A municipal sewer utility needs a tethered inspection crawler to survey gravity sewers from a manhole, so that nobody has to enter the pipe. It will buy by open tender and run each unit for years with its own fitters. Wearing parts must therefore come off with common tools, and every limit below will be checked at acceptance.

The operator must see straight ahead and square onto any point of the wall. The view must circle the pipe again and again without being wound back, and backing out needs a view to the rear. The camera has to sit on the pipe's centre line. Water, grit and sewage are normal, at 0 to 40 °C; the sewers are ventilated and gas-tested first.

The utility keeps its reels. Each gives 120 V DC over 200 m of 6 mm tether with 4.8 Ω in the loop. The tether ends in a plug with a 24 mm nose and a 32 mm flange.

This is a premium product: a lost survey day costs more than a better part. The maker is a small machining and assembly shop. At 200 crawlers a year it cannot pay back costly tooling, and fitters build each one by hand.

| Need | Target or limit |
|---|---|
| Round pipes | from 400 mm |
| Camera on the centre line | in pipes of 400 to 700 mm |
| Full change of camera height | 12 s at most |
| Length, ready to drive | 900 mm at most |
| Entry, on a rope hook | 600 mm round opening |
| Mass | 28 kg at most |
| Speed | at least 28 m/min |
| Steady pull on the level | at least 150 N |
| Recovery pull on the tether | 750 N |
| Power at the crawler | 310 W at most |
| Protection | IP68, 10 m of water |

## Design

**Sitting in a round pipe**

The 400 mm pipe decides the layout. Tracks would bear there on their outer edges only, so I take four wheels, 200 mm in diameter and 291 mm over the hubs. If the tyres kept their full diameter out to 141.5 mm from the centre plane, the pipe's centre would stand only √(200² − 141.5²) = 141 mm above the line under the wheels. I taper them to 164 mm diameter at that point, which raises the figure to 159 mm. In a 700 mm pipe the crown's edge bears, 120 mm out, and the centre is at √(350² − 120²) = 329 mm. The camera must therefore travel from 159 to 329 mm. I give it 156 to 360 mm.

**Two motors that will not lie side by side**

A pull of 150 N asks 75 N × 0.1 m = 7.5 N·m of each side. A 42 mm planetary motor gives 4.3 N·m at 120 rpm. Through a 2:1 bevel pair that is 8.6 N·m before losses, and I rate it at 8.2 N·m. Both sides together pull 164 N, and 60 rpm on a 200 mm wheel is 38 m/min.

The hull is 82 mm wide inside, and two such motors side by side need 84 mm, before any gears. They lie end to end on the centre line instead. One turns the left front wheel, the other the right rear.

The second wheel on each side must be driven too. Four motors would double the bridges and bevels, and a chain needs a tensioner in a sealed room. I use a gear train: a 24-tooth gear on each axle and five 37-tooth idlers between, module 1.5 and 8 mm wide. The odd number of idlers turns both wheels the same way. If one wheel takes the full 12 N·m peak, the tooth force is 12 / 0.018 = 667 N. The root stress is 667 / (8 × 1.5 × 0.34) = 163 MPa, which is modest beside the roughly 300 MPa that case-hardened 16MnCr5 bears in idler teeth, which bend both ways. Each bevel pinion has its own double-row bearing, so the gearbox passes torque only.

The stub axles are 15 mm, in 420 stainless. With the crawler rocking on two wheels, each carries 123 N, about 51 mm outside the outer bearing. It steers by skidding, which can add 90 N sideways at the tyre's 100 mm radius. With the bearings 18 mm apart, the outer one sees (123 × 69 + 90 × 100) / 18 = 970 N from the wheel alone, about a third of a 6002's static rating; gear forces come on top. Bearings, axle and two pressure seals form a cartridge that comes out from the side, on the two wheels with a bevel pair once a screw inside the hull is undone.

**Raising the head**

A vertical mast would need 170 mm of travel from a camera that starts at 159 mm, so it would have to telescope through wet seals. A single arm would tip the camera by 60° and need another drive to level it. Two pairs of parallel bars keep the head level without one. At 250 mm between eyes, a swing from 5.5° to 65.5° gives 204 mm.

I estimate the head with its carrier at 3.7 kg. At the bottom it loads the shaft with 3.7 × 9.81 × 0.25 × cos 5.5° = 9.0 N·m. Two 80 N gas springs act there on a 21 mm lever and take off 3.3 N·m. At the top their lever is 61 mm, so they give 9.8 N·m against 3.8 N·m of weight. Leaving out the bars' own weight, the motor is left with about 6 N·m at either end, in opposite directions.

It drives a Tr 14 × 3 screw, whose nut pushes a 28 mm crank. At about 33 % efficiency, 0.9 N·m gives 2π × 0.9 × 0.33 / 0.003 = 620 N. On the shortest crank height, 21.4 mm, that is 13 N·m. The nut travels 27.6 mm at 165 mm/min, which takes 10 s. The lead angle is 4.4°, against a friction angle of about 8.7° at that efficiency, so the screw holds the head without a brake.

**Looking round without winding up**

A head that pans and tilts about crossed axes needs a rewind, or it has a blind zone. Mine rolls about the pipe's axis on a pair of 20 mm angular-contact bearings, with a slip ring in the hollow spindle, and tilts 90° each way in a fork. The roll motor's 0.1 N·m becomes 0.28 N·m through 50:18, and I rate it at 0.25. The tilt motor's 0.05 N·m through a 17:1 worm drive at about 41 % gives 0.35 N·m. A 0.5 kg camera 15 mm out of balance needs 0.07 N·m; the rest is for seals and bearings. Both gears slip under a spring, so a knock does not strip them. A fixed camera behind the carrier looks to the rear.

**Gas inside, sewage outside**

Ten metres of water is 1 bar. I fill hull, carrier and head to between 1.2 and 1.5 bar, so a poor seal leaks outward, and pressure sensors in hull and carrier report it. The head has none yet; its board needs one. A fill of 1.2 bar at 40 °C drops to 0.9 bar at 0 °C, so the filling pressure must follow the temperature. On the lid's seal line 1.5 bar makes 366 × 88 mm × 0.15 MPa = 4.8 kN, or 300 N for each of 16 M3 screws.

At 310 W the tether carries 2.9 A and loses 14 V, leaving 106 V. A bought half-brick converter makes 24 V. It is bolted under the lid, which takes its heat out to the wet side. One 12-core cordset with a plug at each end loops up between the bars. Leads between lid and tub have slack, so they can be plugged with the lid held above its seat.

**Made 200 at a time**

Casting dies will not pay back, and porous walls would leak gas. Tub, lid and carrier are milled, and the fork turned and then milled, from 6061-T6 and anodised, which asks for pockets with cutter-sized corners and threads reached from outside. Most round parts in the wet are turned stainless or plated brass, and flat links and most small plates are laser-cut 304. Only the tyre needs a mould.

The gear rails and motors are dowelled into the tub first, then come the cartridges, tail connector and boards. The lid is built complete with the lift drive and closed onto the tub. Carrier, bars and head follow, and the wheels go on last. For service, a wheel comes off with three M4 screws, and the head with one threaded collar.

**Check against the brief**

- Pipe size and centring: met, though only by 3 mm at 400 mm.
- Height change: met, 10 s at rated motor speed.
- Length: met, 797 mm with the bars down and the camera tilted to its furthest reach.
- Entry: to be tested. The hook takes the loop of a bent stainless bail that swings up from the lid. The crawler is too long to pass a 600 mm opening level. It must be tipped steeply nose-down and steadied on the tether.
- Mass: met on my 25 kg budget; to be weighed.
- Speed: met, at 38 m/min on the level and in pipes from about 410 mm, where the tyres' crowns bear. At 400 mm their 164 mm shoulders bear, and motors of 102 rpm would fall to 26 m/min, 2 m/min short. At 120 rpm it is 60 × π × 0.164 = 30.9 m/min, which leaves room for tyre wear.
- Pull: not shown. The motors' 164 N allows only 5 % for losses, and 150 N leaves 1.1 N·m a side for gears, pressure seals and rolling drag. These must be worked out, and stronger motors fitted if they take more. 150 N also needs a grip of 150 / 245 = 0.61. To be tested on wet pipe. Rubber on grease seldom grips above 0.4, or 98 N: missed there. The tyres need grit bonded into tread and shoulders. Trials on greasy pipe have to find a grit that grips at 0.61, and show whether it scuffs lined pipes.
- Recovery pull: to be tested. The tail's four M4 screws see about 210 N each, gas force included. The plug's potted cable grip is the doubtful link.
- Supply: to be tested. All loads at their limits draw 11.3 A × 24 V = 271 W, so the converter must be at least 88 % efficient.
- View: ahead and all round, met. To the rear, met only with the head raised; I estimate by 45 mm, because the body hides the view when the bars are down. That only brings the lens level with the lift cover's top, so the control wants the head up by twice as much, 90 mm on the lift sensor, before it lets the crawler reverse, unless the operator overrides it because the lift has jammed. Whether the pipe's floor then shows has to be tried.
- IP68 and heat at 40 °C: to be tested.
- Common tools: met. Wheels and cartridges need hex keys, the head's collar a pin spanner.
- Tether plug: its 24 mm nose and 32 mm flange fit the tail. I assumed its ten contacts; the utility has yet to confirm them.
- Cost: not costed.

Two weak spots stay open. The lift has no overload clutch, so its shaft, screw and blocks must take any blow on the raised head. What they bear has to be calculated, and a clutch added if it is too little. The drive motors have no brake either; their bridges short the windings, which slows a crawler on a slope but does not lock it. They need holding brakes, unless the utility can allow some creep, which I still have to ask.

**Slipping on grease**

The model that follows still has plain rubber tyres, and they hold up its release.

design.py (build123d, millimetres) builds the pieces and their assembly, and ends with product, the parts list, where each made piece names the folder of its shop programs. Its other words: bodies: what moves as one, the first standing still; joins: how the copies of a body hold; joints: a tree, each at 0 in the pose drawn; stops: copies that meet at the end of a range; loops: pins that close a linkage; couples: gears, screws, belts and cables; rolls: how it runs on the floor; cables: drawn only; order: each copy with the way it comes from, and how far; show: about six seconds of the product at work; along: threaded on before the wire is fixed; yearly: how many are made in a year; spec: the ratings, loads, sizes and flows of such a product; drives: what moves each axis; tools: tool points with their payload. Part 1 of 5:

FILE: design.py
"""Tethered four-wheel sewer inspection crawler with an electric camera lift and a roll-and-tilt zoom head."""
from math import acos, asin, atan, atan2, cos, degrees, hypot, pi, radians, sin, sqrt, tan

from build123d import *


# ---------------------------------------------------------------- standards and fits
PITCH = {1.6: 0.35, 2: 0.4, 2.5: 0.45, 3: 0.5, 4: 0.7, 5: 0.8, 6: 1.0, 8: 1.25}  # ISO 261 coarse
CLEARANCE = {1.6: 1.8, 2: 2.4, 2.5: 2.9, 3: 3.4, 4: 4.5}  # ISO 273 medium
COUNTERBORE = {2: 4.3, 3: 6, 4: 7.5}
SLIP, RUN, PRESS, SEAT = 0.04, 0.05, 0.03, 0.01  # off a spigot, off a journal, on a pressed pin, on a bearing seat (k5)
TIGHT = 0.02  # off a bore that grips a bought ring or shaft (N7)
FINE, FINEST = 1, 0.5  # pitch of ring, valve and socket threads, and of thin adjusting nuts
LEAD = 0.5  # lead-in chamfer
GROOVE = {1.5: (2.1, 1.15), 2: (2.8, 1.55)}  # O-ring cord: width and depth of its groove
THIN_SEAL_ROOM = 0.75  # between the faces that squeeze a cord of 1
X, Y, Z = Vector(1, 0, 0), Vector(0, 1, 0), Vector(0, 0, 1)
SIDES = (-1, 1)  # left, right; the crawler faces -x

# ---------------------------------------------------------------- body; heights from the floor
BODY_L, BODY_W, CORNER, TUB_EDGE = 382, 104, 8, 0.4
TUB_Z, SEAM_Z, FLANGE_Z, LID_Z = 70, 128, 139, 171
LID_L, LID_W, LID_EDGE, FLANGE_EDGE = 367, 89, 3, 0.8
RECESS_W, RECESS_DEPTH, RECESS_Z = 44, 3, 88
ROOM_L, ROOM_W, ROOM_R, BAY_R = 360, 82, 6.5, 10.5
FLOOR_Z, RIB_Z, LEDGE_Z, CEILING_Z = 76, 84, 140.5, 161
RIB_L, RIB_Y0, RIB_Y1 = 264, 15, 30
CRADLE_GAP, CRADLE_T, CRADLE_W, CRADLE_Z = 12, 6, 9, 88  # a bevel wheel's hub lies here until its axle comes
SEAL_LAND = 2.8  # from a room's wall to the middle of its seal cord
LID_BAYS = [(-178, -102, 78), (-112, 6, 54), (-4, 178, 78)]  # from, to, width
LID_FRONT_SCREWS = (-175, -125, -76)  # clear of the lift, which comes off with the lid
LID_SCREWS = [(x, s * 48) for s in SIDES for x in (*LID_FRONT_SCREWS, *range(35, 176, 70))] + [(e * 187, s * 34) for e in SIDES for s in SIDES]
LID_SCREW_Z = 135
LID_DOWELS = [(-100, 48), (70, -48)]
COVER_X0, COVER_X1, COVER_W, COVER_Z, COVER_BEVEL = -66, 135, 68, 201, 12
COVER_X = (COVER_X0 + COVER_X1) / 2
COVER_ROOM_L, COVER_ROOM_W, COVER_ROOM_R, COVER_ROOF = 188, 41, 6.5, 3
NOSE_X, NOSE_W, NOSE_Z = -93, 30, 194
COVER_SCREWS, COVER_SCREW_Z = [(x, s * 28) for s in SIDES for x in range(-60, 130, 63)], 186
BLOCK_AT, BLOCK_L, BLOCK_W, BLOCK_H, BLOCK_SOCKET_Z = (-156.5, 27.5), 31, 28, 24, 13.5
BLOCK_SCREWS, BLOCK_WAY_X, BLOCK_WAY_D, BLOCK_SEAL_D = [(-5, -7), (-5, 7)], 3, 11, 23.5
VALVE_X, VALVE_D, VALVE_WELL = 157, 8, (20, 4)
RELIEF_Z = 154  # in the lid's rear wall
EARTH_AT, EARTH_WASHER, TAG_T = (148, -16), (4.3, 8, 0.5), 0.8  # on the tub's floor
SOCKET_D, SOCKET_STUD, SOCKET_FLANGE, SOCKET_END, PLUG_NUT_END, PLUG_END = 12, 6, 3.5, 12, 18, 31  # IEC 61076-2-101 M12 x 1
CONVERTER_X, CONVERTER_TAP, BRICK = 119, 6.2, (58, 61, 13)  # DOSA half brick
BRICK_ROW, BRICK_PINS, OUTPUT_HOLE = 24.15, (7.62, 17.78), 2.3
CONVERTER_HOLES = [(e * BRICK_ROW, s * 25.4) for e in SIDES for s in SIDES]
POWER_BOARD_ENDS, POWER_PLUGS = (-39, 57), {"tether": (33, 0), "supply": (-34, 19)}
OUTPUT_HOLES = [at for s in SIDES for at in ((-BRICK_ROW, s * BRICK_PINS[1]), (POWER_PLUGS["supply"][0], POWER_PLUGS["supply"][1] + 3 * s))]
TAIL_Z, TAIL_FLANGE, TAIL_FLANGE_D, TAIL_AF = 102, (48, 64, 10), 76, 44
TAIL_BODY, TAIL_END, TAIL_THREAD, TAIL_PITCH = 59, 75, 36, 1.5
TAIL_SPIGOT, TAIL_BORE, TAIL_INSERT = 28, 18, 24
TAIL_SCREWS = [(a * 16, s * 27) for a in SIDES for s in SIDES]  # up, across
TAIL_NUT_D, TAIL_NUT_END, TAIL_FLUTES = 46, 101, 8

# ---------------------------------------------------------------- wheels and axles; stations from the centre plane
WHEEL_D, WHEELBASE, LUGS = 200, 312, 30
AXLE_Z, AXLE_X = WHEEL_D / 2, WHEELBASE / 2
RIM_D, RIM_LIP_D, RIM_IN, RIM_OUT, WEB_IN, WEB_OUT = 136, 139, 108, 145.5, 125, 133
LUG_ROOT_D, LUG_TIP_W, LUG_FOOT_W, CROWN_AT, TREAD_W, SHOULDER_D, SIDEWALL_D = 170, 6, 13, 5, 12, 164, 150
HUB_HOLE_D, HUB_HOLE_PCD, HUB_SCREW_PCD, HUB_CENTRE_D = 25, 78, 35, 14
HUB_PILOT, WASHER_ROOM = 1, 25
SPACER_D, SPACER_FLARE_D, SPACER_IN, SPACER_BELL = 46, 52, 57.5, 40
CARTRIDGE_FLANGE_D, CARTRIDGE_FLANGE_OUT, CARTRIDGE_PCD = 54, 56.5, 46
CARTRIDGE_D, CARTRIDGE_NOSE_D, CARTRIDGE_IN, CARTRIDGE_OUT = 40, 38, 40, 86
AXLE_D, AXLE_LAND_D, AXLE_SHOULDER, AXLE_END = 15, 17, 87, 113
AXLE_BEARING, AXLE_BEARINGS_AT = (15, 32, 9), (43, 61)  # 6002
AXLE_COLLAR = AXLE_BEARINGS_AT[1] + AXLE_BEARING[2]
AXLE_SEAL, AXLE_SEALS_AT = (17, 30, 6), (71.5, 77.5)  # pressure seals in a DIN 3760 seat
SEAL_CLIP_AT = AXLE_SEALS_AT[1] + AXLE_SEAL[2]
AXLE_KEY, WHEEL_KEY_AT, WHEEL_KEY_L, GEAR_KEYWAY_END = 5, 87.5, 14, 42.5  # DIN 6885
KEYWAY = {4: (2.5, 1.8), 5: (3, 2.3)}  # DIN 6885 depths in shaft and hub

# ---------------------------------------------------------------- drivetrain
MODULE, AXLE_TEETH, IDLER_TEETH, IDLERS, BACKLASH = 1.5, 24, 37, 5, 0.08
GEAR_IN, GEAR_W = 31, 8
KEY_ROOM = 0.5  # the gears' keys end short of the washer, so that it clamps the hubs
IDLER_XS = [(k - IDLERS // 2) * MODULE * IDLER_TEETH for k in range(IDLERS)]
IDLER_Z = AXLE_Z + sqrt((MODULE * (AXLE_TEETH + IDLER_TEETH) / 2) ** 2 - (AXLE_X - IDLER_XS[-1]) ** 2)
IDLER_BUSH, IDLER_SHANK = (10, 14, 9), 8
RAIL_L, RAIL_T, RAIL_H, RAIL_Y = 237, 8, 34, 26
RAIL_SCREWS, RAIL_DOWELS, RAIL_POSTS = (-83, -30, 30, 83), (-69, 69), (-101, -21, 21, 101)
PINION_TEETH, BEVEL_TEETH, BEVEL_FACE, BEVEL_FRONT, PINION_BACK = 15, 30, 8, 9, 34
PINION_BEARING, PINION_SHOULDER = (15, 28, 10), 24.5  # 3902; its two rows take the overhung tooth force
AXLE_STARTS, AXLE_TAPS = (BEVEL_FRONT + 0.8, GEAR_IN + 0.8), (10, 11.5)
MOTOR_X, MOTOR_D, MOTOR_L, MOTOR_PILOT, MOTOR_PCD, MOTOR_SHAFT = 119, 42, 113, 25, 35, (8, 7, 20)
BRACKET_T, BRACKET_W, BRACKET_H, BRACKET_SCREW_Y, BRACKET_DOWEL_Y = AXLE_X - PINION_SHOULDER - MOTOR_X, 60, RAIL_H, 25.5, 19
POST_H, BOARD_T, BOARD_L, BOARD_W, BOARD_X = 8, 1.6, 116, 60, 74
BOARD_Z = RIB_Z + RAIL_H + POST_H
BOARD_HOLES = [(x - BOARD_X, s * RAIL_Y) for x in RAIL_POSTS[2:] for s in SIDES]
GUARD_L, GUARD_T, GUARD_Y, GUARD_EDGE, GUARD_TOP = 336, 0.5, 29.6, 40.3, 139.3  # GUARD_Y: the inner face of its wall
GUARD_TAB_W, GUARD_SKIRT_Z, GUARD_GAP = 7, RIB_Z + RAIL_H + 1, 1.5  # GUARD_GAP: room round the boards
GUARD_FEET = [(x - BOARD_X, s * GUARD_Y) for x in RAIL_POSTS[2:] for s in SIDES]  # where its tabs leave the boards
DRIVE_PLUGS = {"supply": (50, 17), "left motor": (-31, -18), "right motor": (1, -18), "lift motor": (36, 5), "link": (-31, 22)}
CONTROL_PLUGS = {"link": (-10, -22), "tether": (-12, 24), "lift sensor": (-22, 14), "carrier": (46, -8)}

# ---------------------------------------------------------------- lift
LIFT_X, LIFT_Z, BAR_L, LIFT_ANGLE, LIFT_TRAVEL = -26, 158, 250, 65.5, 60
FOOT_DX, FOOT_DZ = -26, -24  # front bars' pivots from the rear bars'
BAR_OUT, FRONT_BAR_W, FRONT_BAR_T, REAR_BAR_T, REAR_BAR_WAIST, REAR_EYE_D = 68, 20, 5, 10, 8, 23
REAR_BAR_STEPS = (45, 223)
PINCH_AT, PINCH_EAR, PINCH_REACH, PINCH_SLIT, PINCH_TURN = 11, 7, 15, 1.5, LIFT_ANGLE - 90
PIN_D, PIVOT_D, PIVOT_BUSH_D, CLIP_AT = 10, 8, 10, BAR_OUT + 0.3
FOOT_STUD, FOOT_TAP = 7.5, 8.2
STRUT_LUG, STRUT_FOOT, STRUT_Y = (215, 9.5), (-86, 146), 55
STRUT_TUBE_D, STRUT_TUBE_END, STRUT_ROD_D, STRUT_EYE = 15, 118, 6, (6.1, 12, 6)
LIFT_SHAFT_D, LIFT_SQUARE, LIFT_KEY, LIFT_KEY_L = 12, 9, 4, 36
LIFT_END_D, LIFT_LEAD_ANGLE, LIFT_LEAD_R = 11.2, 20, 1  # the squares' corners pass through the seals, which a cone then opens (ISO 3601-2)
CAP_D, CAP_L, CAP_FLANGE, CAP_OUT, CAP_SCREW_X, CAP_SPIGOT = 22, 42, 49, 57.7, 15.5, 18
CAP_BUSH, CAP_BUSH_AT, CAP_SEAL = (12, 14, 8), 45.5, (12, 18, 4)
GAS_SEAL_CORD, GAS_SEAL_ROOM = 1.3, 1.9  # the lip seal keeps water out, this O-ring the gas in
SCREW_D, SCREW_LEAD, SCREW_Z, THREAD_ROOM = 14, 3, 183, 0.25  # ISO 2904 Tr 14 x 3, which locks itself
SCREW_SHOULDERS, SCREW_TAIL, SCREW_SET_SCREWS = (-18, 31.5), 55.5, (46.5, 51.5)  # from the lift shaft
SCREW_BEARING, SCREW_SHIM = (10, 22, 6), (16, 22, 0.5)  # 7900; DIN 988
NUT_ENDS, NUT_W, NUT_H, SHOE = (-7.5, 12.5), 24, 19, (9, 10, 3.5)  # ends from the crank pins
NUT_MOUTH = 2  # countersunk past the thread's root, so that the thread starts blunt
CRANK_R, CRANK_LEAN, CRANK_D, CRANK_EYE_D, CRANK_W, CRANK_GAP, CRANK_WEB = 28, 40, 30, 13, 34, 24.4, 8.5
CRANK_PIN_D, CRANK_PIN_SHANK, SENSOR_D, SENSOR_Y = 6, 5, 22, (14.5, 20)
SENSOR_END, SENSOR_HUB, SENSOR_LEVER, SENSOR_SCREW_Y = 35, (18.5, 18.5), (5, 16, 2), 31.5  # hub: diameter, end
THRUST_FOOT, STAND_SCREWS_AT = 19.5, (4, 15.5)  # from the screw's shoulder
STAND_T, STAND_W, STAND_H, STAND_FOOT, STAND_SCREW_Y = 12, 38, 25, 14, 15.5
STAND_BORE, STAND_DOWEL_AT, STAND_DOWEL_Y, LIFT_BRACKET_T = 18, 9, 11, 8
STAND_DOWELS = [(LIFT_X + u + e * STAND_DOWEL_AT, s * STAND_DOWEL_Y) for u, e in zip(SCREW_SHOULDERS, SIDES) for s in SIDES]
LIFT_MOTOR_AT, LIFT_MOTOR_D, LIFT_MOTOR_L, LIFT_MOTOR_PILOT, LIFT_MOTOR_PCD, LIFT_MOTOR_SHAFT = 62.5, 28, 80, 16, 22, (6, 5.5, 21)
STANDS = [LIFT_X + u for u in (SCREW_SHOULDERS[0] - STAND_SCREWS_AT[0], *(SCREW_SHOULDERS[1] + at for at in STAND_SCREWS_AT), LIFT_MOTOR_AT - LIFT_BRACKET_T / 2)]
CRANK_WINDOW, LEAD_WINDOW, TROUGH = (LIFT_X - 17.5, LIFT_X + 26), (48, 70), (90, 17, 2.5)  # in the lid, under the cover
BAIL_X, BAIL_Z, BAIL_Y, BAIL_T, BAIL_H, BAIL_EYE = -57, 187, 44.5, 6, 8, 5.1
BAIL_TAIL, BAIL_ARM, BAIL_R, BAIL_LOOP_R, BAIL_NECK, BAIL_SWING = 13, 242, 12, 16, 12, 101
BAIL_BRACKET_L, BAIL_BRACKET_Y0, BAIL_BRACKET_Y1, BAIL_LUG_Y, BAIL_SCREWS = 30, 34.5, 47, 41, [(-11, 38.5), (11, 38.5)]
BAIL_SHOULDER, BAIL_SEAT = (5, 10), 2.5  # the pivot's shoulder is sunk in the lug, so its thread bears no bending

# ---------------------------------------------------------------- carrier; origin on the camera axis in its front face
CARRIER_T, CARRIER_W, CARRIER_EDGE = 48, 64, 0.5
POD_L, POD_H, POD_ZS, POD_BEVEL = 90, 34, (49, -53), (12, 30)
REAR_PIN_AT = (37, 26)
FRONT_PIN_AT = (REAR_PIN_AT[0] + FOOT_DX, REAR_PIN_AT[1] + FOOT_DZ)
PIN_BOSS_D, PIN_BOSS_Y, PIN_ROOT_Y = 14, 40, 20
LAMP_YS, LAMP_WINDOW_D, BEZEL_L, BEZEL_H, BEZEL_T = (-28, 0, 28), 21, 89, 33, 7
LAMP_GLASS, LAMP_LIP, LAMP_ROOM, LAMP_BOARD_T = (24, 3), 1, (81, 25, 10), BOARD_T
GLASS_SEAT_D, GLASS_SEAL_ROOM, GLASS_RING = 24.2, 1.2, (21, 26.5, 1.8)
LAMP_SEAL_H, SCREW_SEAL, REAR_BEZEL_SEAT = 29, (3.05, 5.7, 1), 3
BEZEL_SCREWS, LAMP_SCREWS, BEZEL_SCREW_X = [(14, 8), (-14, -8)], [(-14, 8), (14, -8)], 31.5
PORT_D, PORT_PITCH, PORT_DEPTH, PORT_SEAL_D = 30, 1.5, 10, 35.5
LAMP_WAY_D, LAMP_WAY_ANGLE, LAMP_WAY_FROM = 6, 55, 8
CARRIER_SOCKET_Z = -31
CARRIER_VALVE_Y, GAS_WAY_X, GAS_WAY_D, GAS_WAY_L = 23, 12.5, 3, 9  # beside the socket
GAS_WAY_SPOT = (6, 6)  # a spot face square to the slanted way: diameter, depth
PORT_WAY_X, PORT_WAY_D = 25.5, 9  # from the cable's socket up to the port
PORT_WEB, PORT_WINDOW, JUNCTION_D, JUNCTION_HOLES = (22.5, 28.5), (16, 27), 28, [(-11, 0), (11, 0)]
JUNCTION_PLUGS = {"returns": (0, 8.7), "supply": (0, 3.1), "head": (0, -2.7), "signals": (0, -8),
                  "upper lamp": (-3, 6), "rear lamp": (3, 6), "rear camera": (0, 0), "lower lamp": (0, -7)}
BARREL_D, BARREL_SPIGOT, BOX_X, BOX_L, BOX_W = 40, 30, 81, 30, 72
BOX_BOTTOM, BOX_SHOULDER, BOX_TOP, BOX_CROWN_R = -21, 10, 31, 22
BOX_STEP, BOX_STEP_Z, STAY, STAYS = 2.5, 18, (12, 16, 3), [(s * 28, 2) for s in SIDES]
BOX_SOCKET, BOX_SCREW_X, BOX_SEAL_X, REAR_CAMERA_D, REAR_CAMERA_L = 15, 19, 10.5, 19, 40
REAR_WINDOW_X = BOX_L - LAMP_LIP - GLASS_SEAL_ROOM - LAMP_GLASS[1]

# ---------------------------------------------------------------- head; origin where roll and tilt axes cross, x rearward
HEAD_REACH, TILT_ANGLE = 127, 57
FORK_W, FORK_H, FORK_SIDE_H, FORK_GAP, FORK_THROAT, FORK_END = 84, 66, 50, 49, 40, 95
FORK_END_D, FORK_BAR_D, FORK_CONE_X, CHEEK_R = 59, 100, 69, 19.5
FORK_RIBS, RIB_W, FORK_RIB_Z = range(50, 75, 5), 2.6, 30.5
FORK_VALVE_AT, FORK_VALVE_LEAN = (81, 30.5), 28
CHEEK_SCREWS, CHEEK_COVER_T, GASKET_T = [(29, 0), (57, -18), (57, 18)], 3, 0.5
CHEEK_POCKET = [(0, 0, 17.5), (24, -6, 15.3), (38, -6, 15.3), (57, 0, 14.3), (38, 6, 15.3), (24, 6, 15.3)]  # centres and radii
CHEEK_FLOOR, CHEEK_BOSS, CHEEK_RIM, CHEEK_RIM_W, CHEEK_SEAL_AT = 30, 31.5, 3.6, 2.2, 1.85
COLLAR_D, COLLAR_X0, COLLAR_X1, COLLAR_THREAD = 44, 97.5, 116, 40
FORK_THREAD, FORK_SEAL_D, PLATE_D, PLATE_X, PLATE_T, PLATE_SCREW_Y = 52, 53, 50, 73, 2, 21
FORK_ROOM_X, FORK_ROOM_W, FORK_WAY_X, FORK_WAY_D, FORK_DISH = 46.5, 33, 57, 16, (44, 44)
ROLL_BEARING, ROLL_BEARINGS_AT, ROLL_SEAL, ROLL_SEAL_AT = (20, 32, 7), (84, 91), (22, 30, 4), 99.5  # 7804, back to back
SPINDLE_END, SPINDLE_FLANGE, SPIGOT_D, SPIGOT_END, SPIGOT_SEALS, KEY_PIN_X = 72, (106.5, 109), 30, 124, (118.9, 121.9), 114.5
SPIGOT_STEP, SPIGOT_SEAL_D, SEAL_LEAD = 116.5, 27, (1.2, 1.1)  # the O-rings pass the pin's slot without touching; cone: wider by, long
KEY_PIN_DEPTH, KEY_SLOT_W = 4, 2.1
INSERT_KEY, INSERT_KEYWAY = (2.6, 11.2, 2.5), 11.5  # the key on each half of the head's connector: wide, reach, long; its slot's reach
RECEPTACLE_X, RECEPTACLE_FLANGE, RECEPTACLE_END, RECEPTACLE_SEAL_X = SPIGOT_END + 0.2, (126.7, 131), 136.5, 134
RECEPTACLE_NOSE_D, RECEPTACLE_TAIL_D, RECEPTACLE_RING = 16.8, 18, (17.2, 21, 1)
KEEPER, KEEPER_PCD, PINION_HUB_D, PINION_PLAY = (28.5, 44, 3), 38, 5.2, 0.25
SOCKET_NOSE = 1.5  # plain, so that the pin is in its slot before the collar's thread bites
HEAD_MODULE, ROLL_TEETH, ROLL_PINION_TEETH, ROLL_GEAR_X, ROLL_GEAR_W, ROLL_GEAR_BORE = 0.5, 50, 18, 77, 3.5, 17
CLUTCH_THREAD, CLUTCH_SPRING, CLUTCH_NUT_T, BEARING_NUT_T = 16, (17.2, 22, 1.2), 2.4, 3
ROLL_MOTOR_Z = HEAD_MODULE * (ROLL_TEETH + ROLL_PINION_TEETH) / 2
HEAD_BACKLASH = 0.06
SLIP_RING_D, SLIP_RING_L, INSERT_D, MAGNET = 12.5, 20, 20, (13, 17, 2.5)
SLIP_RING_X = SPINDLE_END - MAGNET[2]
ROTOR_D, ROTOR_END, COUPLING_X, COUPLING_T, COUPLING_POSTS = 5, 64.5, 68, 2, [(8, 12), (-8, -12)]
PLATE_HOLE, ROLL_SENSOR_AT = 24, (-15, 0)
HEAD_BOARD_ENDS, HEAD_BOARD_W, HEAD_BOARD_HOLES = (12, 50), 34, [(15.5, 12.5), (45, -12.5)]
HEAD_PLUGS = {"slip ring": (43.5, -5.5), "camera": (23, 13.3), "lamp ring": (31.5, 13.3), "tilt sensor": (17, -13.3), "roll sensor": (25, -13.3),
              "tilt motor": (38.5, 13.3), "roll motor": (44.5, 13.3)}
TILT_BEARING, TRUNNION_D, TRUNNION_SHANK, TRUNNION_BORE = (10, 15, 4), 10, 9, 7  # 6700
TRUNNION_SHOULDER, TRUNNION_FLAT, TRUNNION_FLOAT, TRUNNION_GROOVE = 21.1, 4.2, 0.05, (21.9, 23.2)
TRUNNION_SCREW_Y, TRUNNION_SCREW_LEAN, TRUNNION_TAP = 19.3, 15, 12
TILT_MODULE, TILT_TEETH, TILT_WORM_D, TILT_WORM_L, TILT_WHEEL_Y, TILT_WHEEL_W = 0.8, 17, 7.6, 7, 36, 4
WORM_BEARING, WORM_FLANGE, WORM_EAR, WORM_END, WORM_SLOT = (6, 10, 3), (11.2, 0.6), (8, 14.8), 19.5, (2.6, 2.8)  # MF106
WORM_SHOULDER, WORM_RING_AT, WORM_SEAT_D = WORM_EAR[0] - WORM_FLANGE[1], WORM_EAR[1] + WORM_FLANGE[1], WORM_BEARING[1] - SEAT
TILT_PLATE_X, TILT_PLATE_T, TILT_PLATE_SCREWS = 21, 2, [(-3, 9.4), (3, 9.4)]
TILT_BLOCK_SCREWS, TILT_BLOCK_DOWELS, TILT_BLOCK_SEAT, TILT_BLOCK_TOP = [(13, 3), (18, 9.5)], [(13, 9.5), (18, 3)], 39, 41.8
TILT_WORM_Z = -(TILT_MODULE * TILT_TEETH + TILT_WORM_D) / 2
N20, N20_PILOT, N20_SCREWS, N20_SHAFT = (12, 10, 24), 4, 9, (3, 2.5)  # N20 gear motor
# lens housing; z is the optical axis
LENS_D, LENS_W, LENS_BACK, LENS_FLAT_END, LENS_RIBS = 62, 48, 43, 24.5, range(-14, 17, 5)
LENS_BEZEL_D, LENS_BEZEL_Z, LENS_FRONT, LENS_WINDOW_D, LENS_SLOT_R, LENS_SLOT_W = 64, 26, 42, 29, 21.5, 6.5
LENS_PIN_HOLE, BAFFLE = (2.5, 1.5), (24, 29, 4)  # for a pin spanner
LENS_THREAD, LENS_NOSE, LENS_PLATE_Z, LENS_RECESS_D, LENS_ROOM, LENS_ROOM_Z = 58, 36, 29, 50, (42, 34, 6.5), -31
LENS_GLASS, LENS_SCREWS, LASERS, LASER_D, ZOOM_SCREWS = (56, 3), [(-8, 20), (8, -20)], [(0, -20.5), (0, 20.5)], 4, [(-16.5, 0), (16.5, 0)]
LENS_PITCH, LENS_RELIEF, BEZEL_BACK_OFF, BEZEL_LOCK_Z, BEZEL_DIMPLE = 0.75, 3.5, 0.1, 27.8, (2.3, 27.6)  # dimple: diameter, floor
WINDOW_GROOVE, WINDOW_Z = 1.05, LENS_NOSE + 0.15
LENS_LIP = WINDOW_Z + LENS_GLASS[1] + 0.84 * GASKET_T
LENS_WAYS, LASER_SEAT, LASER_WAY = [(-9, -16), (9, 16)], 7, 11


# ================================================================ features
def along(point, way, across=None):
    """A place at point whose z runs along way."""
    return Location(Plane(origin=point, z_dir=way, x_dir=across))


def polar(r, angle):
    return r * cos(radians(angle)), r * sin(radians(angle))


def circle_of(pcd, count, start=0):
    return [polar(pcd / 2, start + k * 360 / count) for k in range(count)]


def outline(*points):
    with BuildSketch(mode=Mode.PRIVATE) as sketch:
        with BuildLine():
            Polyline(*points, close=True)
        make_face()
    return sketch.sketch


def prism(sketch, plane, start, end, mode=Mode.ADD):
    """A sketch laid on a plane and extruded from start to end along the plane's normal."""
    extrude(plane.offset(start) * sketch, end - start, dir=plane.z_dir, mode=mode)


def rounded(length, width, radius=0, at=(0, 0)):
    with BuildSketch(mode=Mode.PRIVATE) as sketch:
        with Locations(at):
            if radius * 2 == min(length, width):
                SlotOverall(max(length, width), min(length, width), rotation=90 * (width > length))
            elif radius:
                RectangleRounded(length, width, radius)
            else:
                Rectangle(length, width)
    return sketch.sketch


def clipped(length, width, corner):
    with BuildSketch(mode=Mode.PRIVATE) as sketch:
        Rectangle(length, width)
        chamfer(sketch.vertices(), corner)
    return sketch.sketch


def belt(circles, inset=0):
    """The outline of a taut belt round circles (x, y, radius), which follow each other anticlockwise."""
    spans = []
    for (x0, y0, r0), (x1, y1, r1) in zip(circles, circles[1:] + circles[:1]):
        outward = degrees(atan2(y1 - y0, x1 - x0) - acos((r0 - r1) / hypot(x1 - x0, y1 - y0)))
        spans.append((Vector(x0, y0) + polar(r0 - inset, outward), Vector(x1, y1) + polar(r1 - inset, outward)))
    with BuildSketch(mode=Mode.PRIVATE) as sketch:
        with BuildLine():
            for (start, end), (onward, _) in zip(spans, spans[1:] + spans[:1]):
                Line(start, end)
                TangentArc(end, onward, tangent=end - start)
        make_face()
    return sketch.sketch


def turned(*points, mode=Mode.ADD, place=Location()):
    """Revolves a profile of (diameter, z) about z."""
    section = place * Plane.XZ.location * outline(*[(d / 2, z) for d, z in points])
    revolve(section, Axis.Z.located(place), mode=mode)


def stepped(z, steps, lead, sign, mouths):
    """The profile of a stepped shaft (sign 1) or bore (-1), its outside corners chamfered."""
    points = [(0, z)]
    for k, (d, end) in enumerate(steps):
        before = min(lead, max(0, sign * (d - steps[k - 1][0]) / 5)) if k else lead * mouths[0]
        after = min(lead, max(0, sign * (d - steps[k + 1][0]) / 5)) if k + 1 < len(steps) else lead * mouths[1]
        points += [(d - 2 * sign * before, z), (d, z + before)] if before > 0.1 else [(d, z)]
        points += [(d, end - after), (d - 2 * sign * after, end)] if after > 0.1 else [(d, end)]
        z = end
    return points + [(0, z)]


def shaft(z, *steps, lead=LEAD, place=Location()):
    """Round stock from z through steps of (diameter, where it ends)."""
    turned(*stepped(z, steps, lead, 1, (1, 1)), place=place)


def bore(z, *steps, lead=LEAD, mouths=(1, 1), place=Location()):
    """A bore from z through steps of (diameter, where it ends); mouths says which ends have a lead-in."""
    turned(*stepped(z, steps, lead, -1, mouths), mode=Mode.SUBTRACT, place=place)


def groove(d0, d1, z0, z1, place=Location()):
    turned((d0, z0), (d1, z0), (d1, z1), (d0, z1), mode=Mode.SUBTRACT, place=place)


def piston_groove(d, z, cord):
    """An O-ring's groove about z on a spigot that enters a bore of d."""
    width, depth = GROOVE[cord]
    groove(d - 2 * depth, d + 0.2, z - width / 2, z + width / 2)


def face_groove(place, d, cord):
    width, depth = GROOVE[cord]
    groove(d - width, d + width, -depth, 0, place)


def cord_groove(plane, length, width, radius, cord, at=(0, 0)):
    """An O-ring's groove in a flat face, along a rounded rectangle."""
    w, depth = GROOVE[cord]
    track = rounded(length + w, width + w, radius + w / 2, at) - rounded(length - w, width - w, radius - w / 2, at)
    prism(track, plane, -depth, 0, Mode.SUBTRACT)


def sink(points, way, *profile):
    """Sinks a hole of that profile, (diameter, depth), at each point."""
    with BuildPart(mode=Mode.PRIVATE) as tool:
        turned((0, profile[0][1]), *profile, (0, profile[-1][1]))
    with Locations(*[along(point, way) for point in points]):
        add(tool.part, mode=Mode.SUBTRACT)


def drill(points, way, d, depth, lead=0):
    sink(points, way, *([(d + 2 * lead, 0), (d, lead)] if lead else [(d, 0)]), (d, depth))


def tap(points, way, size, depth, pitch=None):
    """A blind thread with its tapping hole two pitches deeper."""
    pitch = pitch or PITCH[size]
    sink(points, way, (size, 0), (size, depth), (size - pitch, depth), (size - pitch, depth + 2 * pitch))


def counterbore(points, way, size, seat, depth):
    sink(points, way, (COUNTERBORE[size], 0), (COUNTERBORE[size], seat), (CLEARANCE[size], seat), (CLEARANCE[size], depth))


def countersink(points, way, size, depth):
    """For an ISO 10642 head."""
    head, d = 2.24 * size, CLEARANCE[size]
    sink(points, way, (head, 0), (d, (head - d) / 2), (d, depth))


def shaft_keyway(d, key, z0, z1):
    """A DIN 6885 keyway on the +x side of a shaft along z."""
    prism(rounded(key, z1 - z0, key / 2, (0, (z0 + z1) / 2)), Plane.YZ, d / 2 - KEYWAY[key][0], d, Mode.SUBTRACT)


def hub_keyway(d, key, z0, z1, angle=0):
    top = d / 2 + KEYWAY[key][1]
    prism(Rot(0, 0, angle) * rounded(top, key, at=(top / 2, 0)), Plane.XY, z0, z1, Mode.SUBTRACT)


def flats(across, z0, z1, angles=(0, 180)):
    for angle in angles:
        prism(Rot(0, 0, angle) * rounded(10, 40, at=(across / 2 + 5, 0)), Plane.XY, z0, z1, Mode.SUBTRACT)


def d_bore(d, over_flat, z0, z1):
    with BuildSketch(mode=Mode.PRIVATE) as hole:
        Circle(d / 2)
        with Locations((over_flat, 0)):
            Rectangle(d, d, mode=Mode.SUBTRACT)
    prism(hole.sketch, Plane.XY, z0, z1, Mode.SUBTRACT)


def flank(module, teeth, backlash):
    """Radius and half angle of a 20 degree involute tooth, from its root to its tip."""
    pitch_r, pressure = module * teeth / 2, radians(20)
    base, root, tip = pitch_r * cos(pressure), pitch_r - 1.25 * module, pitch_r + module
    half = (pi * module / 2 - backlash) / (2 * pitch_r) + tan(pressure) - pressure
    start = max(base, root)
    radii = [start + (tip - start) * f for f in (0, 0.15, 0.4, 0.7, 1)]
    points = [(r, degrees(half - tan(acos(base / r)) + acos(base / r))) for r in radii]
    return [(root, points[0][1])] * (root < base) + points


def gear_outline(module, teeth, backlash):
    """A spur gear's section, with a tooth on +x."""
    side, edges = flank(module, teeth, backlash), []
    for k in range(teeth):
        middle, step = k * 360 / teeth, 360 / teeth
        rise, fall = ([Vector(polar(r, middle + s * a)) for r, a in side] for s in SIDES)
        for points in (rise, fall):
            edges += [Edge.make_spline(points[-5:])] + ([Edge.make_line(*points[:2])] if len(points) > 5 else [])
        edges.append(Edge.make_three_point_arc(rise[-1], polar(side[-1][0], middle), fall[-1]))
        edges.append(Edge.make_three_point_arc(fall[0], polar(side[0][0], middle + step / 2), polar(side[0][0], middle + step - side[0][1])))
    return Face(Wire(edges))


def lead_angle(module, worm_d):
    return degrees(asin(module / worm_d))


def worm_wheel_teeth(module, teeth, worm_d, width, backlash):
    """Right-handed teeth that lean by the worm's lead angle, centred on z = 0."""
    twist = degrees(width * tan(radians(lead_angle(module, worm_d))) / (module * teeth / 2))
    section = Pos(0, 0, -width / 2) * Rot(0, 0, -twist / 2) * gear_outline(module, teeth, backlash)
    add(Solid.extrude_linear_with_rotation(section, (0, 0, -width / 2), (0, 0, width), twist))


def worm_gap(module):
    """Width of a worm's groove at its root."""
    return round(pi * module / 2 - 2.5 * module * tan(radians(20)) + 0.06, 2)


def helical_groove(lead, root, top, width, angle, z0, z1, through=0):
    """Cuts a single right-handed groove, so wide at the radius root, that crosses +x at z = through."""
    wide = width / 2 + abs(top - root) * tan(radians(angle))
    section = Plane.XZ * outline((root, -width / 2), (top, -wide), (top, wide), (root, width / 2))
    turn = Solid.sweep(section.face(), Wire([Edge.make_helix(lead, lead, (root + top) / 2)]), is_frenet=True)
    for k in range(int(z0 // lead) - 1, int(z1 // lead) + 2):
        add(Pos(0, 0, through + k * lead) * turn, mode=Mode.SUBTRACT, clean=False)


THREAD_GAP = round(SCREW_LEAD / 2 - (SCREW_LEAD / 2 + 2 * THREAD_ROOM) * tan(radians(15)) + 0.04, 2)  # at the root of the lift screw and its nut


# ================================================================ body
ROOM_SEAL = (ROOM_L + 2 * SEAL_LAND, ROOM_W + 2 * SEAL_LAND, ROOM_R + SEAL_LAND)
COVER_SEAL = (COVER_ROOM_L + 2 * SEAL_LAND, COVER_ROOM_W + 2 * SEAL_LAND, COVER_ROOM_R + SEAL_LAND)
BRACKET_X = MOTOR_X + BRACKET_T / 2
FLOOR_DOWELS = [(x, s * RAIL_Y) for s in SIDES for x in RAIL_DOWELS] + [(e * BRACKET_X, s * BRACKET_DOWEL_Y) for e in SIDES for s in SIDES]
FOOT_AT = (LIFT_X + FOOT_DX, LIFT_Z + FOOT_DZ)


def front_recess():
    prism(rounded(RECESS_W, 120, 4.5, (0, RECESS_Z + 60)), Plane.YZ, -BODY_L / 2, -BODY_L / 2 + RECESS_DEPTH, Mode.SUBTRACT)


def make_tub():
    with BuildPart() as tub:
        prism(clipped(BODY_L, BODY_W, CORNER), Plane.XY, TUB_Z, SEAM_Z)
        front_recess()
        underside, *_, seam = tub.faces().sort_by(Axis.Z)
        recess_rim = tub.edges().group_by(Axis.X)[0].filter_by_position(Axis.Y, -RECESS_W / 2 - 1, RECESS_W / 2 + 1).filter_by_position(Axis.Z, FLOOR_Z, SEAM_Z)
        chamfer(underside.edges() + seam.edges() + recess_rim, TUB_EDGE)
        chin = outline((-BODY_L / 2, TUB_Z), (-BODY_L / 2 + CORNER, TUB_Z), (-BODY_L / 2, TUB_Z + CORNER))
        prism(chin, Plane.XZ, -BODY_W / 2, BODY_W / 2, Mode.SUBTRACT)
        prism(rounded(ROOM_L, ROOM_W, ROOM_R), Plane.XY, FLOOR_Z, SEAM_Z, Mode.SUBTRACT)
        cord_groove(Plane.XY.offset(SEAM_Z), *ROOM_SEAL, 2)
        for s in SIDES:
            prism(rounded(RIB_L, RIB_Y1 - RIB_Y0, 2, (0, s * (RIB_Y0 + RIB_Y1) / 2)), Plane.XY, FLOOR_Z, RIB_Z)
            for e in SIDES:
                prism(rounded(CRADLE_T, CRADLE_W, at=(s * AXLE_X + e * (CRADLE_GAP + CRADLE_T) / 2, s * (RIB_Y1 - CRADLE_W / 2))), Plane.XY, FLOOR_Z, CRADLE_Z)
            seats = [Vector(e * AXLE_X, s * BODY_W / 2, AXLE_Z) for e in SIDES]
            drill(seats, -s * Y, CARTRIDGE_D, 15, LEAD)
            tap([seat + Vector(a, 0, b) for seat in seats for a, b in circle_of(CARTRIDGE_PCD, 4, 45)], -s * Y, 3, 7)
        prism(rounded(10, 10, 2, EARTH_AT), Plane.XY, FLOOR_Z, RIB_Z)
        tap([(*EARTH_AT, RIB_Z)], -Z, 4, 8.5)
        tap([(x, y, SEAM_Z) for x, y in LID_SCREWS], -Z, 3, 6.5)
        drill([(x, y, SEAM_Z) for x, y in LID_DOWELS], -Z, 3, 5)
        tap([(x, s * RAIL_Y, RIB_Z) for s in SIDES for x in RAIL_SCREWS], -Z, 4, 8.5)
        tap([(e * BRACKET_X, s * BRACKET_SCREW_Y, RIB_Z) for e in SIDES for s in SIDES], -Z, 4, 8.5)
        drill([(x, y, RIB_Z) for x, y in FLOOR_DOWELS], -Z, 4, 7)
        drill([(BODY_L / 2, 0, TAIL_Z)], -X, TAIL_SPIGOT, (BODY_L - ROOM_L) / 2, LEAD)
        tap([(BODY_L / 2, y, TAIL_Z + z) for z, y in TAIL_SCREWS], -X, 4, 7.2)
    return tub.part


def make_lid():
    with BuildPart() as lid:
        prism(clipped(LID_L, LID_W, CORNER), Plane.XY, FLANGE_Z, LID_Z)
        chamfer(lid.edges().group_by(Axis.Z)[-1], LID_EDGE)
        prism(clipped(BODY_L, BODY_W, CORNER), Plane.XY, SEAM_Z, FLANGE_Z)
        front_recess()
        chamfer(lid.faces().filter_by(Plane.XY).sort_by(Axis.Z)[1].outer_wire().edges(), FLANGE_EDGE)
        prism(rounded(ROOM_L, ROOM_W, BAY_R), Plane.XY, SEAM_Z, LEDGE_Z, Mode.SUBTRACT)
        with BuildSketch(mode=Mode.PRIVATE) as bays:
            for x0, x1, width in LID_BAYS:
                add(rounded(x1 - x0, width, BAY_R, ((x0 + x1) / 2, 0)))
        prism(bays.sketch, Plane.XY, LEDGE_Z, CEILING_Z, Mode.SUBTRACT)
        for x0, x1 in (CRANK_WINDOW, LEAD_WINDOW):
            prism(rounded(x1 - x0, 2 * SENSOR_Y[1], 3.5, ((x0 + x1) / 2, 0)), Plane.XY, CEILING_Z, LID_Z, Mode.SUBTRACT)
        prism(rounded(*TROUGH[:2], 3.5, (LIFT_X + LIFT_MOTOR_AT + LIFT_MOTOR_L / 2 + 2, 0)), Plane.XY, LID_Z - TROUGH[2], LID_Z, Mode.SUBTRACT)
        cord_groove(Plane.XY.offset(LID_Z), *COVER_SEAL, 2, (COVER_X, 0))
        counterbore([(x, y, FLANGE_Z) for x, y in LID_SCREWS], -Z, 3, FLANGE_Z - LID_SCREW_Z, FLANGE_Z - SEAM_Z)
        drill([(x, y, SEAM_Z) for x, y in LID_DOWELS], Z, 3.1, 4)
        for s in SIDES:
            wall = s * LID_W / 2
            drill([(LIFT_X, wall, LIFT_Z)], -s * Y, CAP_SPIGOT, 27, LEAD)
            tap([(LIFT_X + e * CAP_SCREW_X, wall, LIFT_Z) for e in SIDES], -s * Y, 3, 7)
            tap([(STRUT_FOOT[0], wall, STRUT_FOOT[1])], -s * Y, 6, 11)
            tap([(FOOT_AT[0], s * BODY_W / 2, FOOT_AT[1])], -s * Y, 6, FOOT_TAP, 0.75)
        seats = COVER_SCREWS + [(x, s * STAND_SCREW_Y) for x in STANDS for s in SIDES]
        seats += [(BAIL_X + x, s * y) for x, y in BAIL_SCREWS for s in SIDES]
        tap([(x, y, LID_Z) for x, y in seats], -Z, 3, 7)
        drill([(x, y, LID_Z) for x, y in STAND_DOWELS], -Z, 3, 5)
        tap([(CONVERTER_X + x, y, CEILING_Z) for x, y in CONVERTER_HOLES], Z, 3, CONVERTER_TAP)
        drill([(LIFT_X, -SENSOR_SCREW_Y, LEDGE_Z)], Z, 4, LIFT_Z - LEDGE_Z)  # M4 locks the lift sensor
        roof = LID_Z - CEILING_Z
        drill([(BLOCK_AT[0] + x, BLOCK_AT[1] + y, LID_Z) for x, y in BLOCK_SCREWS], -Z, CLEARANCE[3], roof)
        drill([(BLOCK_AT[0] + BLOCK_WAY_X, BLOCK_AT[1], LID_Z)], -Z, BLOCK_WAY_D, roof)
        drill([(VALVE_X, 0, LID_Z)], -Z, *VALVE_WELL)
        drill([(VALVE_X, 0, LID_Z)], -Z, VALVE_D, roof)  # M8 x 1 for the fill valve
        drill([(LID_L / 2, 0, RELIEF_Z)], -X, VALVE_D, LID_L / 2 - LID_BAYS[-1][1])  # M8 x 1 for the relief valve
    return lid.part


def make_lift_cover():
    half = COVER_W / 2
    with BuildPart() as cover:
        roof = outline((-half, LID_Z), (half, LID_Z), (half, COVER_Z - COVER_BEVEL), (half - COVER_BEVEL, COVER_Z),
                       (COVER_BEVEL - half, COVER_Z), (-half, COVER_Z - COVER_BEVEL))
        prism(roof, Plane.YZ, COVER_X0, COVER_X1)
        with BuildSketch(mode=Mode.PRIVATE) as nose:
            add(rounded(COVER_X0 - NOSE_X, NOSE_W, at=((COVER_X0 + NOSE_X) / 2, 0)))
            add(rounded(4, NOSE_W + 16, at=(COVER_X0 + 2, 0)))
            fillet(nose.vertices().filter_by_position(Axis.Y, -NOSE_W / 2, NOSE_W / 2), 5.5)
        prism(nose.sketch, Plane.XY, LID_Z, NOSE_Z)
        prism(rounded(COVER_ROOM_L, COVER_ROOM_W, COVER_ROOM_R, (COVER_X, 0)), Plane.XY, LID_Z, COVER_Z - COVER_ROOF, Mode.SUBTRACT)
        counterbore([(x, y, COVER_Z) for x, y in COVER_SCREWS], -Z, 3, COVER_Z - COVER_SCREW_Z, COVER_Z - LID_Z)
    return cover.part


def make_cable_block():
    with BuildPart() as block:
        prism(rounded(BLOCK_L, BLOCK_W, 2), Plane.XY, 0, BLOCK_H)
        chamfer(block.edges().group_by(Axis.Z)[-1], 1)
        drill([(BLOCK_WAY_X, 0, 0)], Z, BLOCK_WAY_D, 19)
        drill([(BLOCK_L / 2, 0, BLOCK_SOCKET_Z)], -X, SOCKET_D - FINE, BLOCK_L / 2 - BLOCK_WAY_X)
        drill([(BLOCK_L / 2, 0, BLOCK_SOCKET_Z)], -X, SOCKET_D, 8.5)
        tap([(x, y, 0) for x, y in BLOCK_SCREWS], Z, 3, 7.5)
        face_groove(along((0, 0, 0), -Z), BLOCK_SEAL_D, 1.5)
    return block.part


def make_tail_housing():
    high, wide, thick = TAIL_FLANGE
    with BuildPart() as housing:
        shaft(-10, (TAIL_SPIGOT - SLIP, 0), (TAIL_FLANGE_D, thick), (TAIL_AF + 6, TAIL_BODY), (TAIL_THREAD, TAIL_END), lead=1)
        prism(rounded(high, wide), Plane.XY, -10, TAIL_END, Mode.INTERSECT)
        flats(TAIL_AF, thick, TAIL_BODY, range(0, 360, 90))
        groove(TAIL_THREAD - 2.4, TAIL_THREAD + 1, TAIL_BODY, TAIL_BODY + 4)
        piston_groove(TAIL_SPIGOT, -5, 2)
        bore(-10, (TAIL_BORE, TAIL_END - 24), (TAIL_INSERT, TAIL_END))
        drill([(a, b, thick) for a, b in TAIL_SCREWS], -Z, CLEARANCE[4], thick)
    return housing.part


def make_tail_nut():
    start = TAIL_BODY + 5
    with BuildPart() as nut:
        shaft(start, (TAIL_NUT_D, TAIL_NUT_END), lead=1.5)
        bore(start, (TAIL_THREAD, TAIL_END + 4), (TAIL_INSERT + 0.5, TAIL_NUT_END))
        groove(TAIL_THREAD - 1, TAIL_THREAD + 0.5, TAIL_END, TAIL_END + 4)
        drill([(x, y, start) for x, y in circle_of(TAIL_NUT_D + 9, TAIL_FLUTES, 180 / TAIL_FLUTES)], Z, 12, TAIL_NUT_END - start)
    return nut.part


# ================================================================ axles and wheels
def make_cartridge():
    with BuildPart() as cartridge:
        shaft(CARTRIDGE_IN, (CARTRIDGE_D - SLIP, BODY_W / 2), (CARTRIDGE_FLANGE_D, CARTRIDGE_FLANGE_OUT), (CARTRIDGE_NOSE_D, CARTRIDGE_OUT), lead=0.4)
        bore(CARTRIDGE_IN, (AXLE_BEARING[1] - TIGHT, AXLE_COLLAR), (26, AXLE_SEALS_AT[0]), (AXLE_SEAL[1], CARTRIDGE_OUT))
        groove(30, 33.7, AXLE_BEARINGS_AT[0] - 1.3, AXLE_BEARINGS_AT[0])  # DIN 472 32 x 1.2
        groove(29, 31.4, SEAL_CLIP_AT, SEAL_CLIP_AT + 1.3)  # DIN 472 30 x 1.2
        piston_groove(CARTRIDGE_D, 47.5, 2)
        countersink([(x, y, CARTRIDGE_FLANGE_OUT) for x, y in circle_of(CARTRIDGE_PCD, 4, 45)], -Z, 3, CARTRIDGE_FLANGE_OUT - BODY_W / 2)
    return cartridge.part


def axle(inner_end):
    with BuildPart() as part:
        shaft(inner_end, (AXLE_D - SLIP, AXLE_BEARINGS_AT[0]), (AXLE_D + SEAT, AXLE_COLLAR), (AXLE_LAND_D, AXLE_SHOULDER), (AXLE_D - SLIP, AXLE_END - 0.5))
        shaft_keyway(AXLE_D, AXLE_KEY, inner_end - AXLE_KEY, GEAR_KEYWAY_END)
        shaft_keyway(AXLE_D, AXLE_KEY, WHEEL_KEY_AT, WHEEL_KEY_AT + WHEEL_KEY_L)
        tap([(0, 0, inner_end)], Z, 5, AXLE_TAPS[0])
        tap([(0, 0, AXLE_END - 0.5)], -Z, 8, AXLE_TAPS[1])
    return part.part


def make_drive_axle():
    return axle(AXLE_STARTS[0])


def make_plain_axle():
    return axle(AXLE_STARTS[1])

def sleeve(inside, outside, length, lead=0.3):
    with BuildPart() as part:
        shaft(0, (outside, length), lead=lead)
        bore(0, (inside, length), lead=lead)
    return part.part


def make_bearing_spacer():
    return sleeve(AXLE_D + 0.2, 19, AXLE_BEARINGS_AT[1] - AXLE_BEARINGS_AT[0] - AXLE_BEARING[2])


def make_gear_spacer():
    return sleeve(AXLE_D + 0.2, 19, AXLE_BEARINGS_AT[0] - GEAR_IN - GEAR_W)


def make_wheel_spacer():
    pilot, end = SPACER_FLARE_D - SLIP, WEB_IN + HUB_PILOT
    with BuildPart() as spacer:
        turned((0, SPACER_IN), (SPACER_D - 1, SPACER_IN), (SPACER_D, SPACER_IN + LEAD), (SPACER_D, WEB_IN - 8), (pilot, WEB_IN - 2),
               (pilot, end - 0.3), (pilot - 0.6, end), (0, end))
        bore(SPACER_IN, (SPACER_BELL, AXLE_SHOULDER), (AXLE_D, AXLE_END), (WASHER_ROOM, end), lead=0.3)
        hub_keyway(AXLE_D, AXLE_KEY, AXLE_SHOULDER, AXLE_END)
        tap([(x, y, end) for x, y in circle_of(HUB_SCREW_PCD, 6)], -Z, 4, 10)
    return spacer.part


def make_wheel_hub():
    with BuildPart() as hub:
        turned((HUB_CENTRE_D, WEB_IN + HUB_PILOT), (SPACER_FLARE_D, WEB_IN + HUB_PILOT), (SPACER_FLARE_D, WEB_IN),
               (124, WEB_IN), (124, RIM_IN + 2), (128, RIM_IN), (RIM_LIP_D, RIM_IN), (RIM_LIP_D, RIM_IN + 2), (RIM_D, RIM_IN + 2),
               (RIM_D, RIM_OUT - 1), (RIM_D - 2, RIM_OUT), (127, RIM_OUT), (124, RIM_OUT - 1.5), (119, WEB_OUT + 2), (114, WEB_OUT), (HUB_CENTRE_D, WEB_OUT))
        drill([(x, y, WEB_OUT) for x, y in circle_of(HUB_HOLE_PCD, 6, 30)], -Z, HUB_HOLE_D, WEB_OUT - WEB_IN, LEAD)
        counterbore([(x, y, WEB_OUT) for x, y in circle_of(HUB_SCREW_PCD, 6)], -Z, 4, 4, WEB_OUT - WEB_IN)
    return hub.part


def make_tyre():
    with BuildPart() as tyre:
        foot, tip = SIDEWALL_D / 2 - 3, WHEEL_D / 2 + 0.5
        with BuildSketch(mode=Mode.PRIVATE) as lugs:
            with PolarLocations(0, LUGS, 180 / LUGS):
                Polygon((foot, -LUG_FOOT_W / 2), (tip, -LUG_TIP_W / 2), (tip, LUG_TIP_W / 2), (foot, LUG_FOOT_W / 2), align=None)
        prism(lugs.sketch, Plane.XY, RIM_IN, RIM_OUT)
        turned((RIM_D, RIM_IN), (WHEEL_D - 14, RIM_IN), (WHEEL_D, RIM_IN + CROWN_AT), (WHEEL_D, RIM_IN + TREAD_W), (SHOULDER_D, RIM_OUT - 4),
               (SIDEWALL_D, RIM_OUT - 2), (RIM_D, RIM_OUT - 2), mode=Mode.INTERSECT)
        turned((RIM_LIP_D, RIM_IN), (LUG_ROOT_D, RIM_IN), (LUG_ROOT_D - 1, RIM_IN + TREAD_W), (SIDEWALL_D + 1, RIM_OUT - 2), (SIDEWALL_D - 3, RIM_OUT - 1),
               (RIM_D, RIM_OUT - 1), (RIM_D, RIM_IN + 2), (RIM_LIP_D, RIM_IN + 2))
    return tyre.part


# ================================================================ drivetrain
def make_axle_gear():
    with BuildPart() as gear:
        prism(gear_outline(MODULE, AXLE_TEETH, BACKLASH), Plane.XY, 0, GEAR_W)
        bore(0, (AXLE_D, GEAR_W), lead=0.3)
        hub_keyway(AXLE_D, AXLE_KEY, 0, GEAR_W)
    return gear.part


def make_idler_gear():
    with BuildPart() as gear:
        prism(gear_outline(MODULE, IDLER_TEETH, BACKLASH), Plane.XY, 0, GEAR_W)
        bore(0, (IDLER_BUSH[1], GEAR_W))
    return gear.part


def make_idler_pin():
    journal = IDLER_BUSH[2] + 0.2
    with BuildPart() as pin:
        shaft(0.5 - RAIL_T, (IDLER_SHANK + PRESS, 0), (IDLER_BUSH[0] - RUN, journal), (13.5, journal + 1.2), lead=0.3)
    return pin.part


def make_gear_rail():
    with BuildPart() as rail:
        prism(rounded(RAIL_L, RAIL_T), Plane.XY, 0, RAIL_H)
        drill([(x, RAIL_T / 2, IDLER_Z - RIB_Z) for x in IDLER_XS], -Y, IDLER_SHANK, RAIL_T, 0.3)
        drill([(x, 0, RAIL_H) for x in RAIL_SCREWS], -Z, CLEARANCE[4], RAIL_H)
        tap([(x, 0, RAIL_H) for x in RAIL_POSTS], -Z, 3, 7)
        drill([(x, 0, 0) for x in RAIL_DOWELS], Z, 4.1, 6, 0.3)
    return rail.part


def make_gear_guard():
    """Walls the gear train off from the looms; its tabs lie under the boards' screws."""
    foot, outer = BOARD_Z + BOARD_T, GUARD_Y + GUARD_T
    with BuildPart() as guard:
        with BuildSketch(mode=Mode.PRIVATE) as hood:
            add(outline((GUARD_Y, GUARD_SKIRT_Z), (outer, GUARD_SKIRT_Z), (outer, GUARD_TOP - GUARD_T), (GUARD_EDGE, GUARD_TOP - GUARD_T),
                        (GUARD_EDGE, GUARD_TOP), (GUARD_Y, GUARD_TOP)))
            fillet(hood.vertices().sort_by_distance((GUARD_Y, GUARD_TOP))[0], 2 * GUARD_T)
            fillet(hood.vertices().sort_by_distance((outer, GUARD_TOP - GUARD_T))[0], GUARD_T)
        prism(hood.sketch, Plane.YZ, -GUARD_L / 2, GUARD_L / 2)
        for e in SIDES:
            prism(rounded(BOARD_L + 2 * GUARD_GAP, ROOM_W, at=(e * BOARD_X, 0)), Plane.XY, GUARD_SKIRT_Z, foot + GUARD_GAP, Mode.SUBTRACT)
        with BuildSketch(mode=Mode.PRIVATE) as tab:
            add(outline((RAIL_Y, foot), (outer, foot), (outer, foot + GUARD_GAP), (GUARD_Y, foot + GUARD_GAP), (GUARD_Y, foot + GUARD_T), (RAIL_Y, foot + GUARD_T)))
            fillet(tab.vertices().sort_by_distance((outer, foot))[0], 2 * GUARD_T)
            fillet(tab.vertices().sort_by_distance((GUARD_Y, foot + GUARD_T))[0], GUARD_T)
        for x in RAIL_POSTS:
            prism(tab.sketch, Plane.YZ, x - GUARD_TAB_W / 2, x + GUARD_TAB_W / 2)
        with Locations(*[(x, RAIL_Y, foot + GUARD_T / 2) for x in RAIL_POSTS]):
            Cylinder(GUARD_TAB_W / 2, GUARD_T, 180, rotation=(0, 0, 180), align=(Align.CENTER, Align.MIN, Align.CENTER))
        drill([(x, RAIL_Y, foot) for x in RAIL_POSTS], Z, CLEARANCE[3], GUARD_T)
    return guard.part


def make_motor_bracket():
    centre = AXLE_Z - RIB_Z
    with BuildPart() as bracket:
        prism(rounded(BRACKET_T, BRACKET_W), Plane.XY, 0, BRACKET_H)
        drill([(-BRACKET_T / 2, 0, centre)], X, PINION_BEARING[1] - TIGHT, PINION_BEARING[2], 0.3)
        drill([(BRACKET_T / 2, 0, centre)], -X, MOTOR_PILOT, BRACKET_T, 0.3)
        drill([(-BRACKET_T / 2, y, centre + z) for y, z in circle_of(MOTOR_PCD, 4, 45)], X, CLEARANCE[4], BRACKET_T)
        drill([(0, s * BRACKET_SCREW_Y, 0) for s in SIDES], Z, CLEARANCE[4], BRACKET_H)
        drill([(0, s * BRACKET_DOWEL_Y, 0) for s in SIDES], Z, 4.1, 6, 0.3)
    return bracket.part


# ================================================================ lift
LIFT_SHOULDER = BAR_OUT - REAR_BAR_T
LIFT_LEAD = (LIFT_SHAFT_D - SLIP - LIFT_END_D) / 2 / tan(radians(LIFT_LEAD_ANGLE))
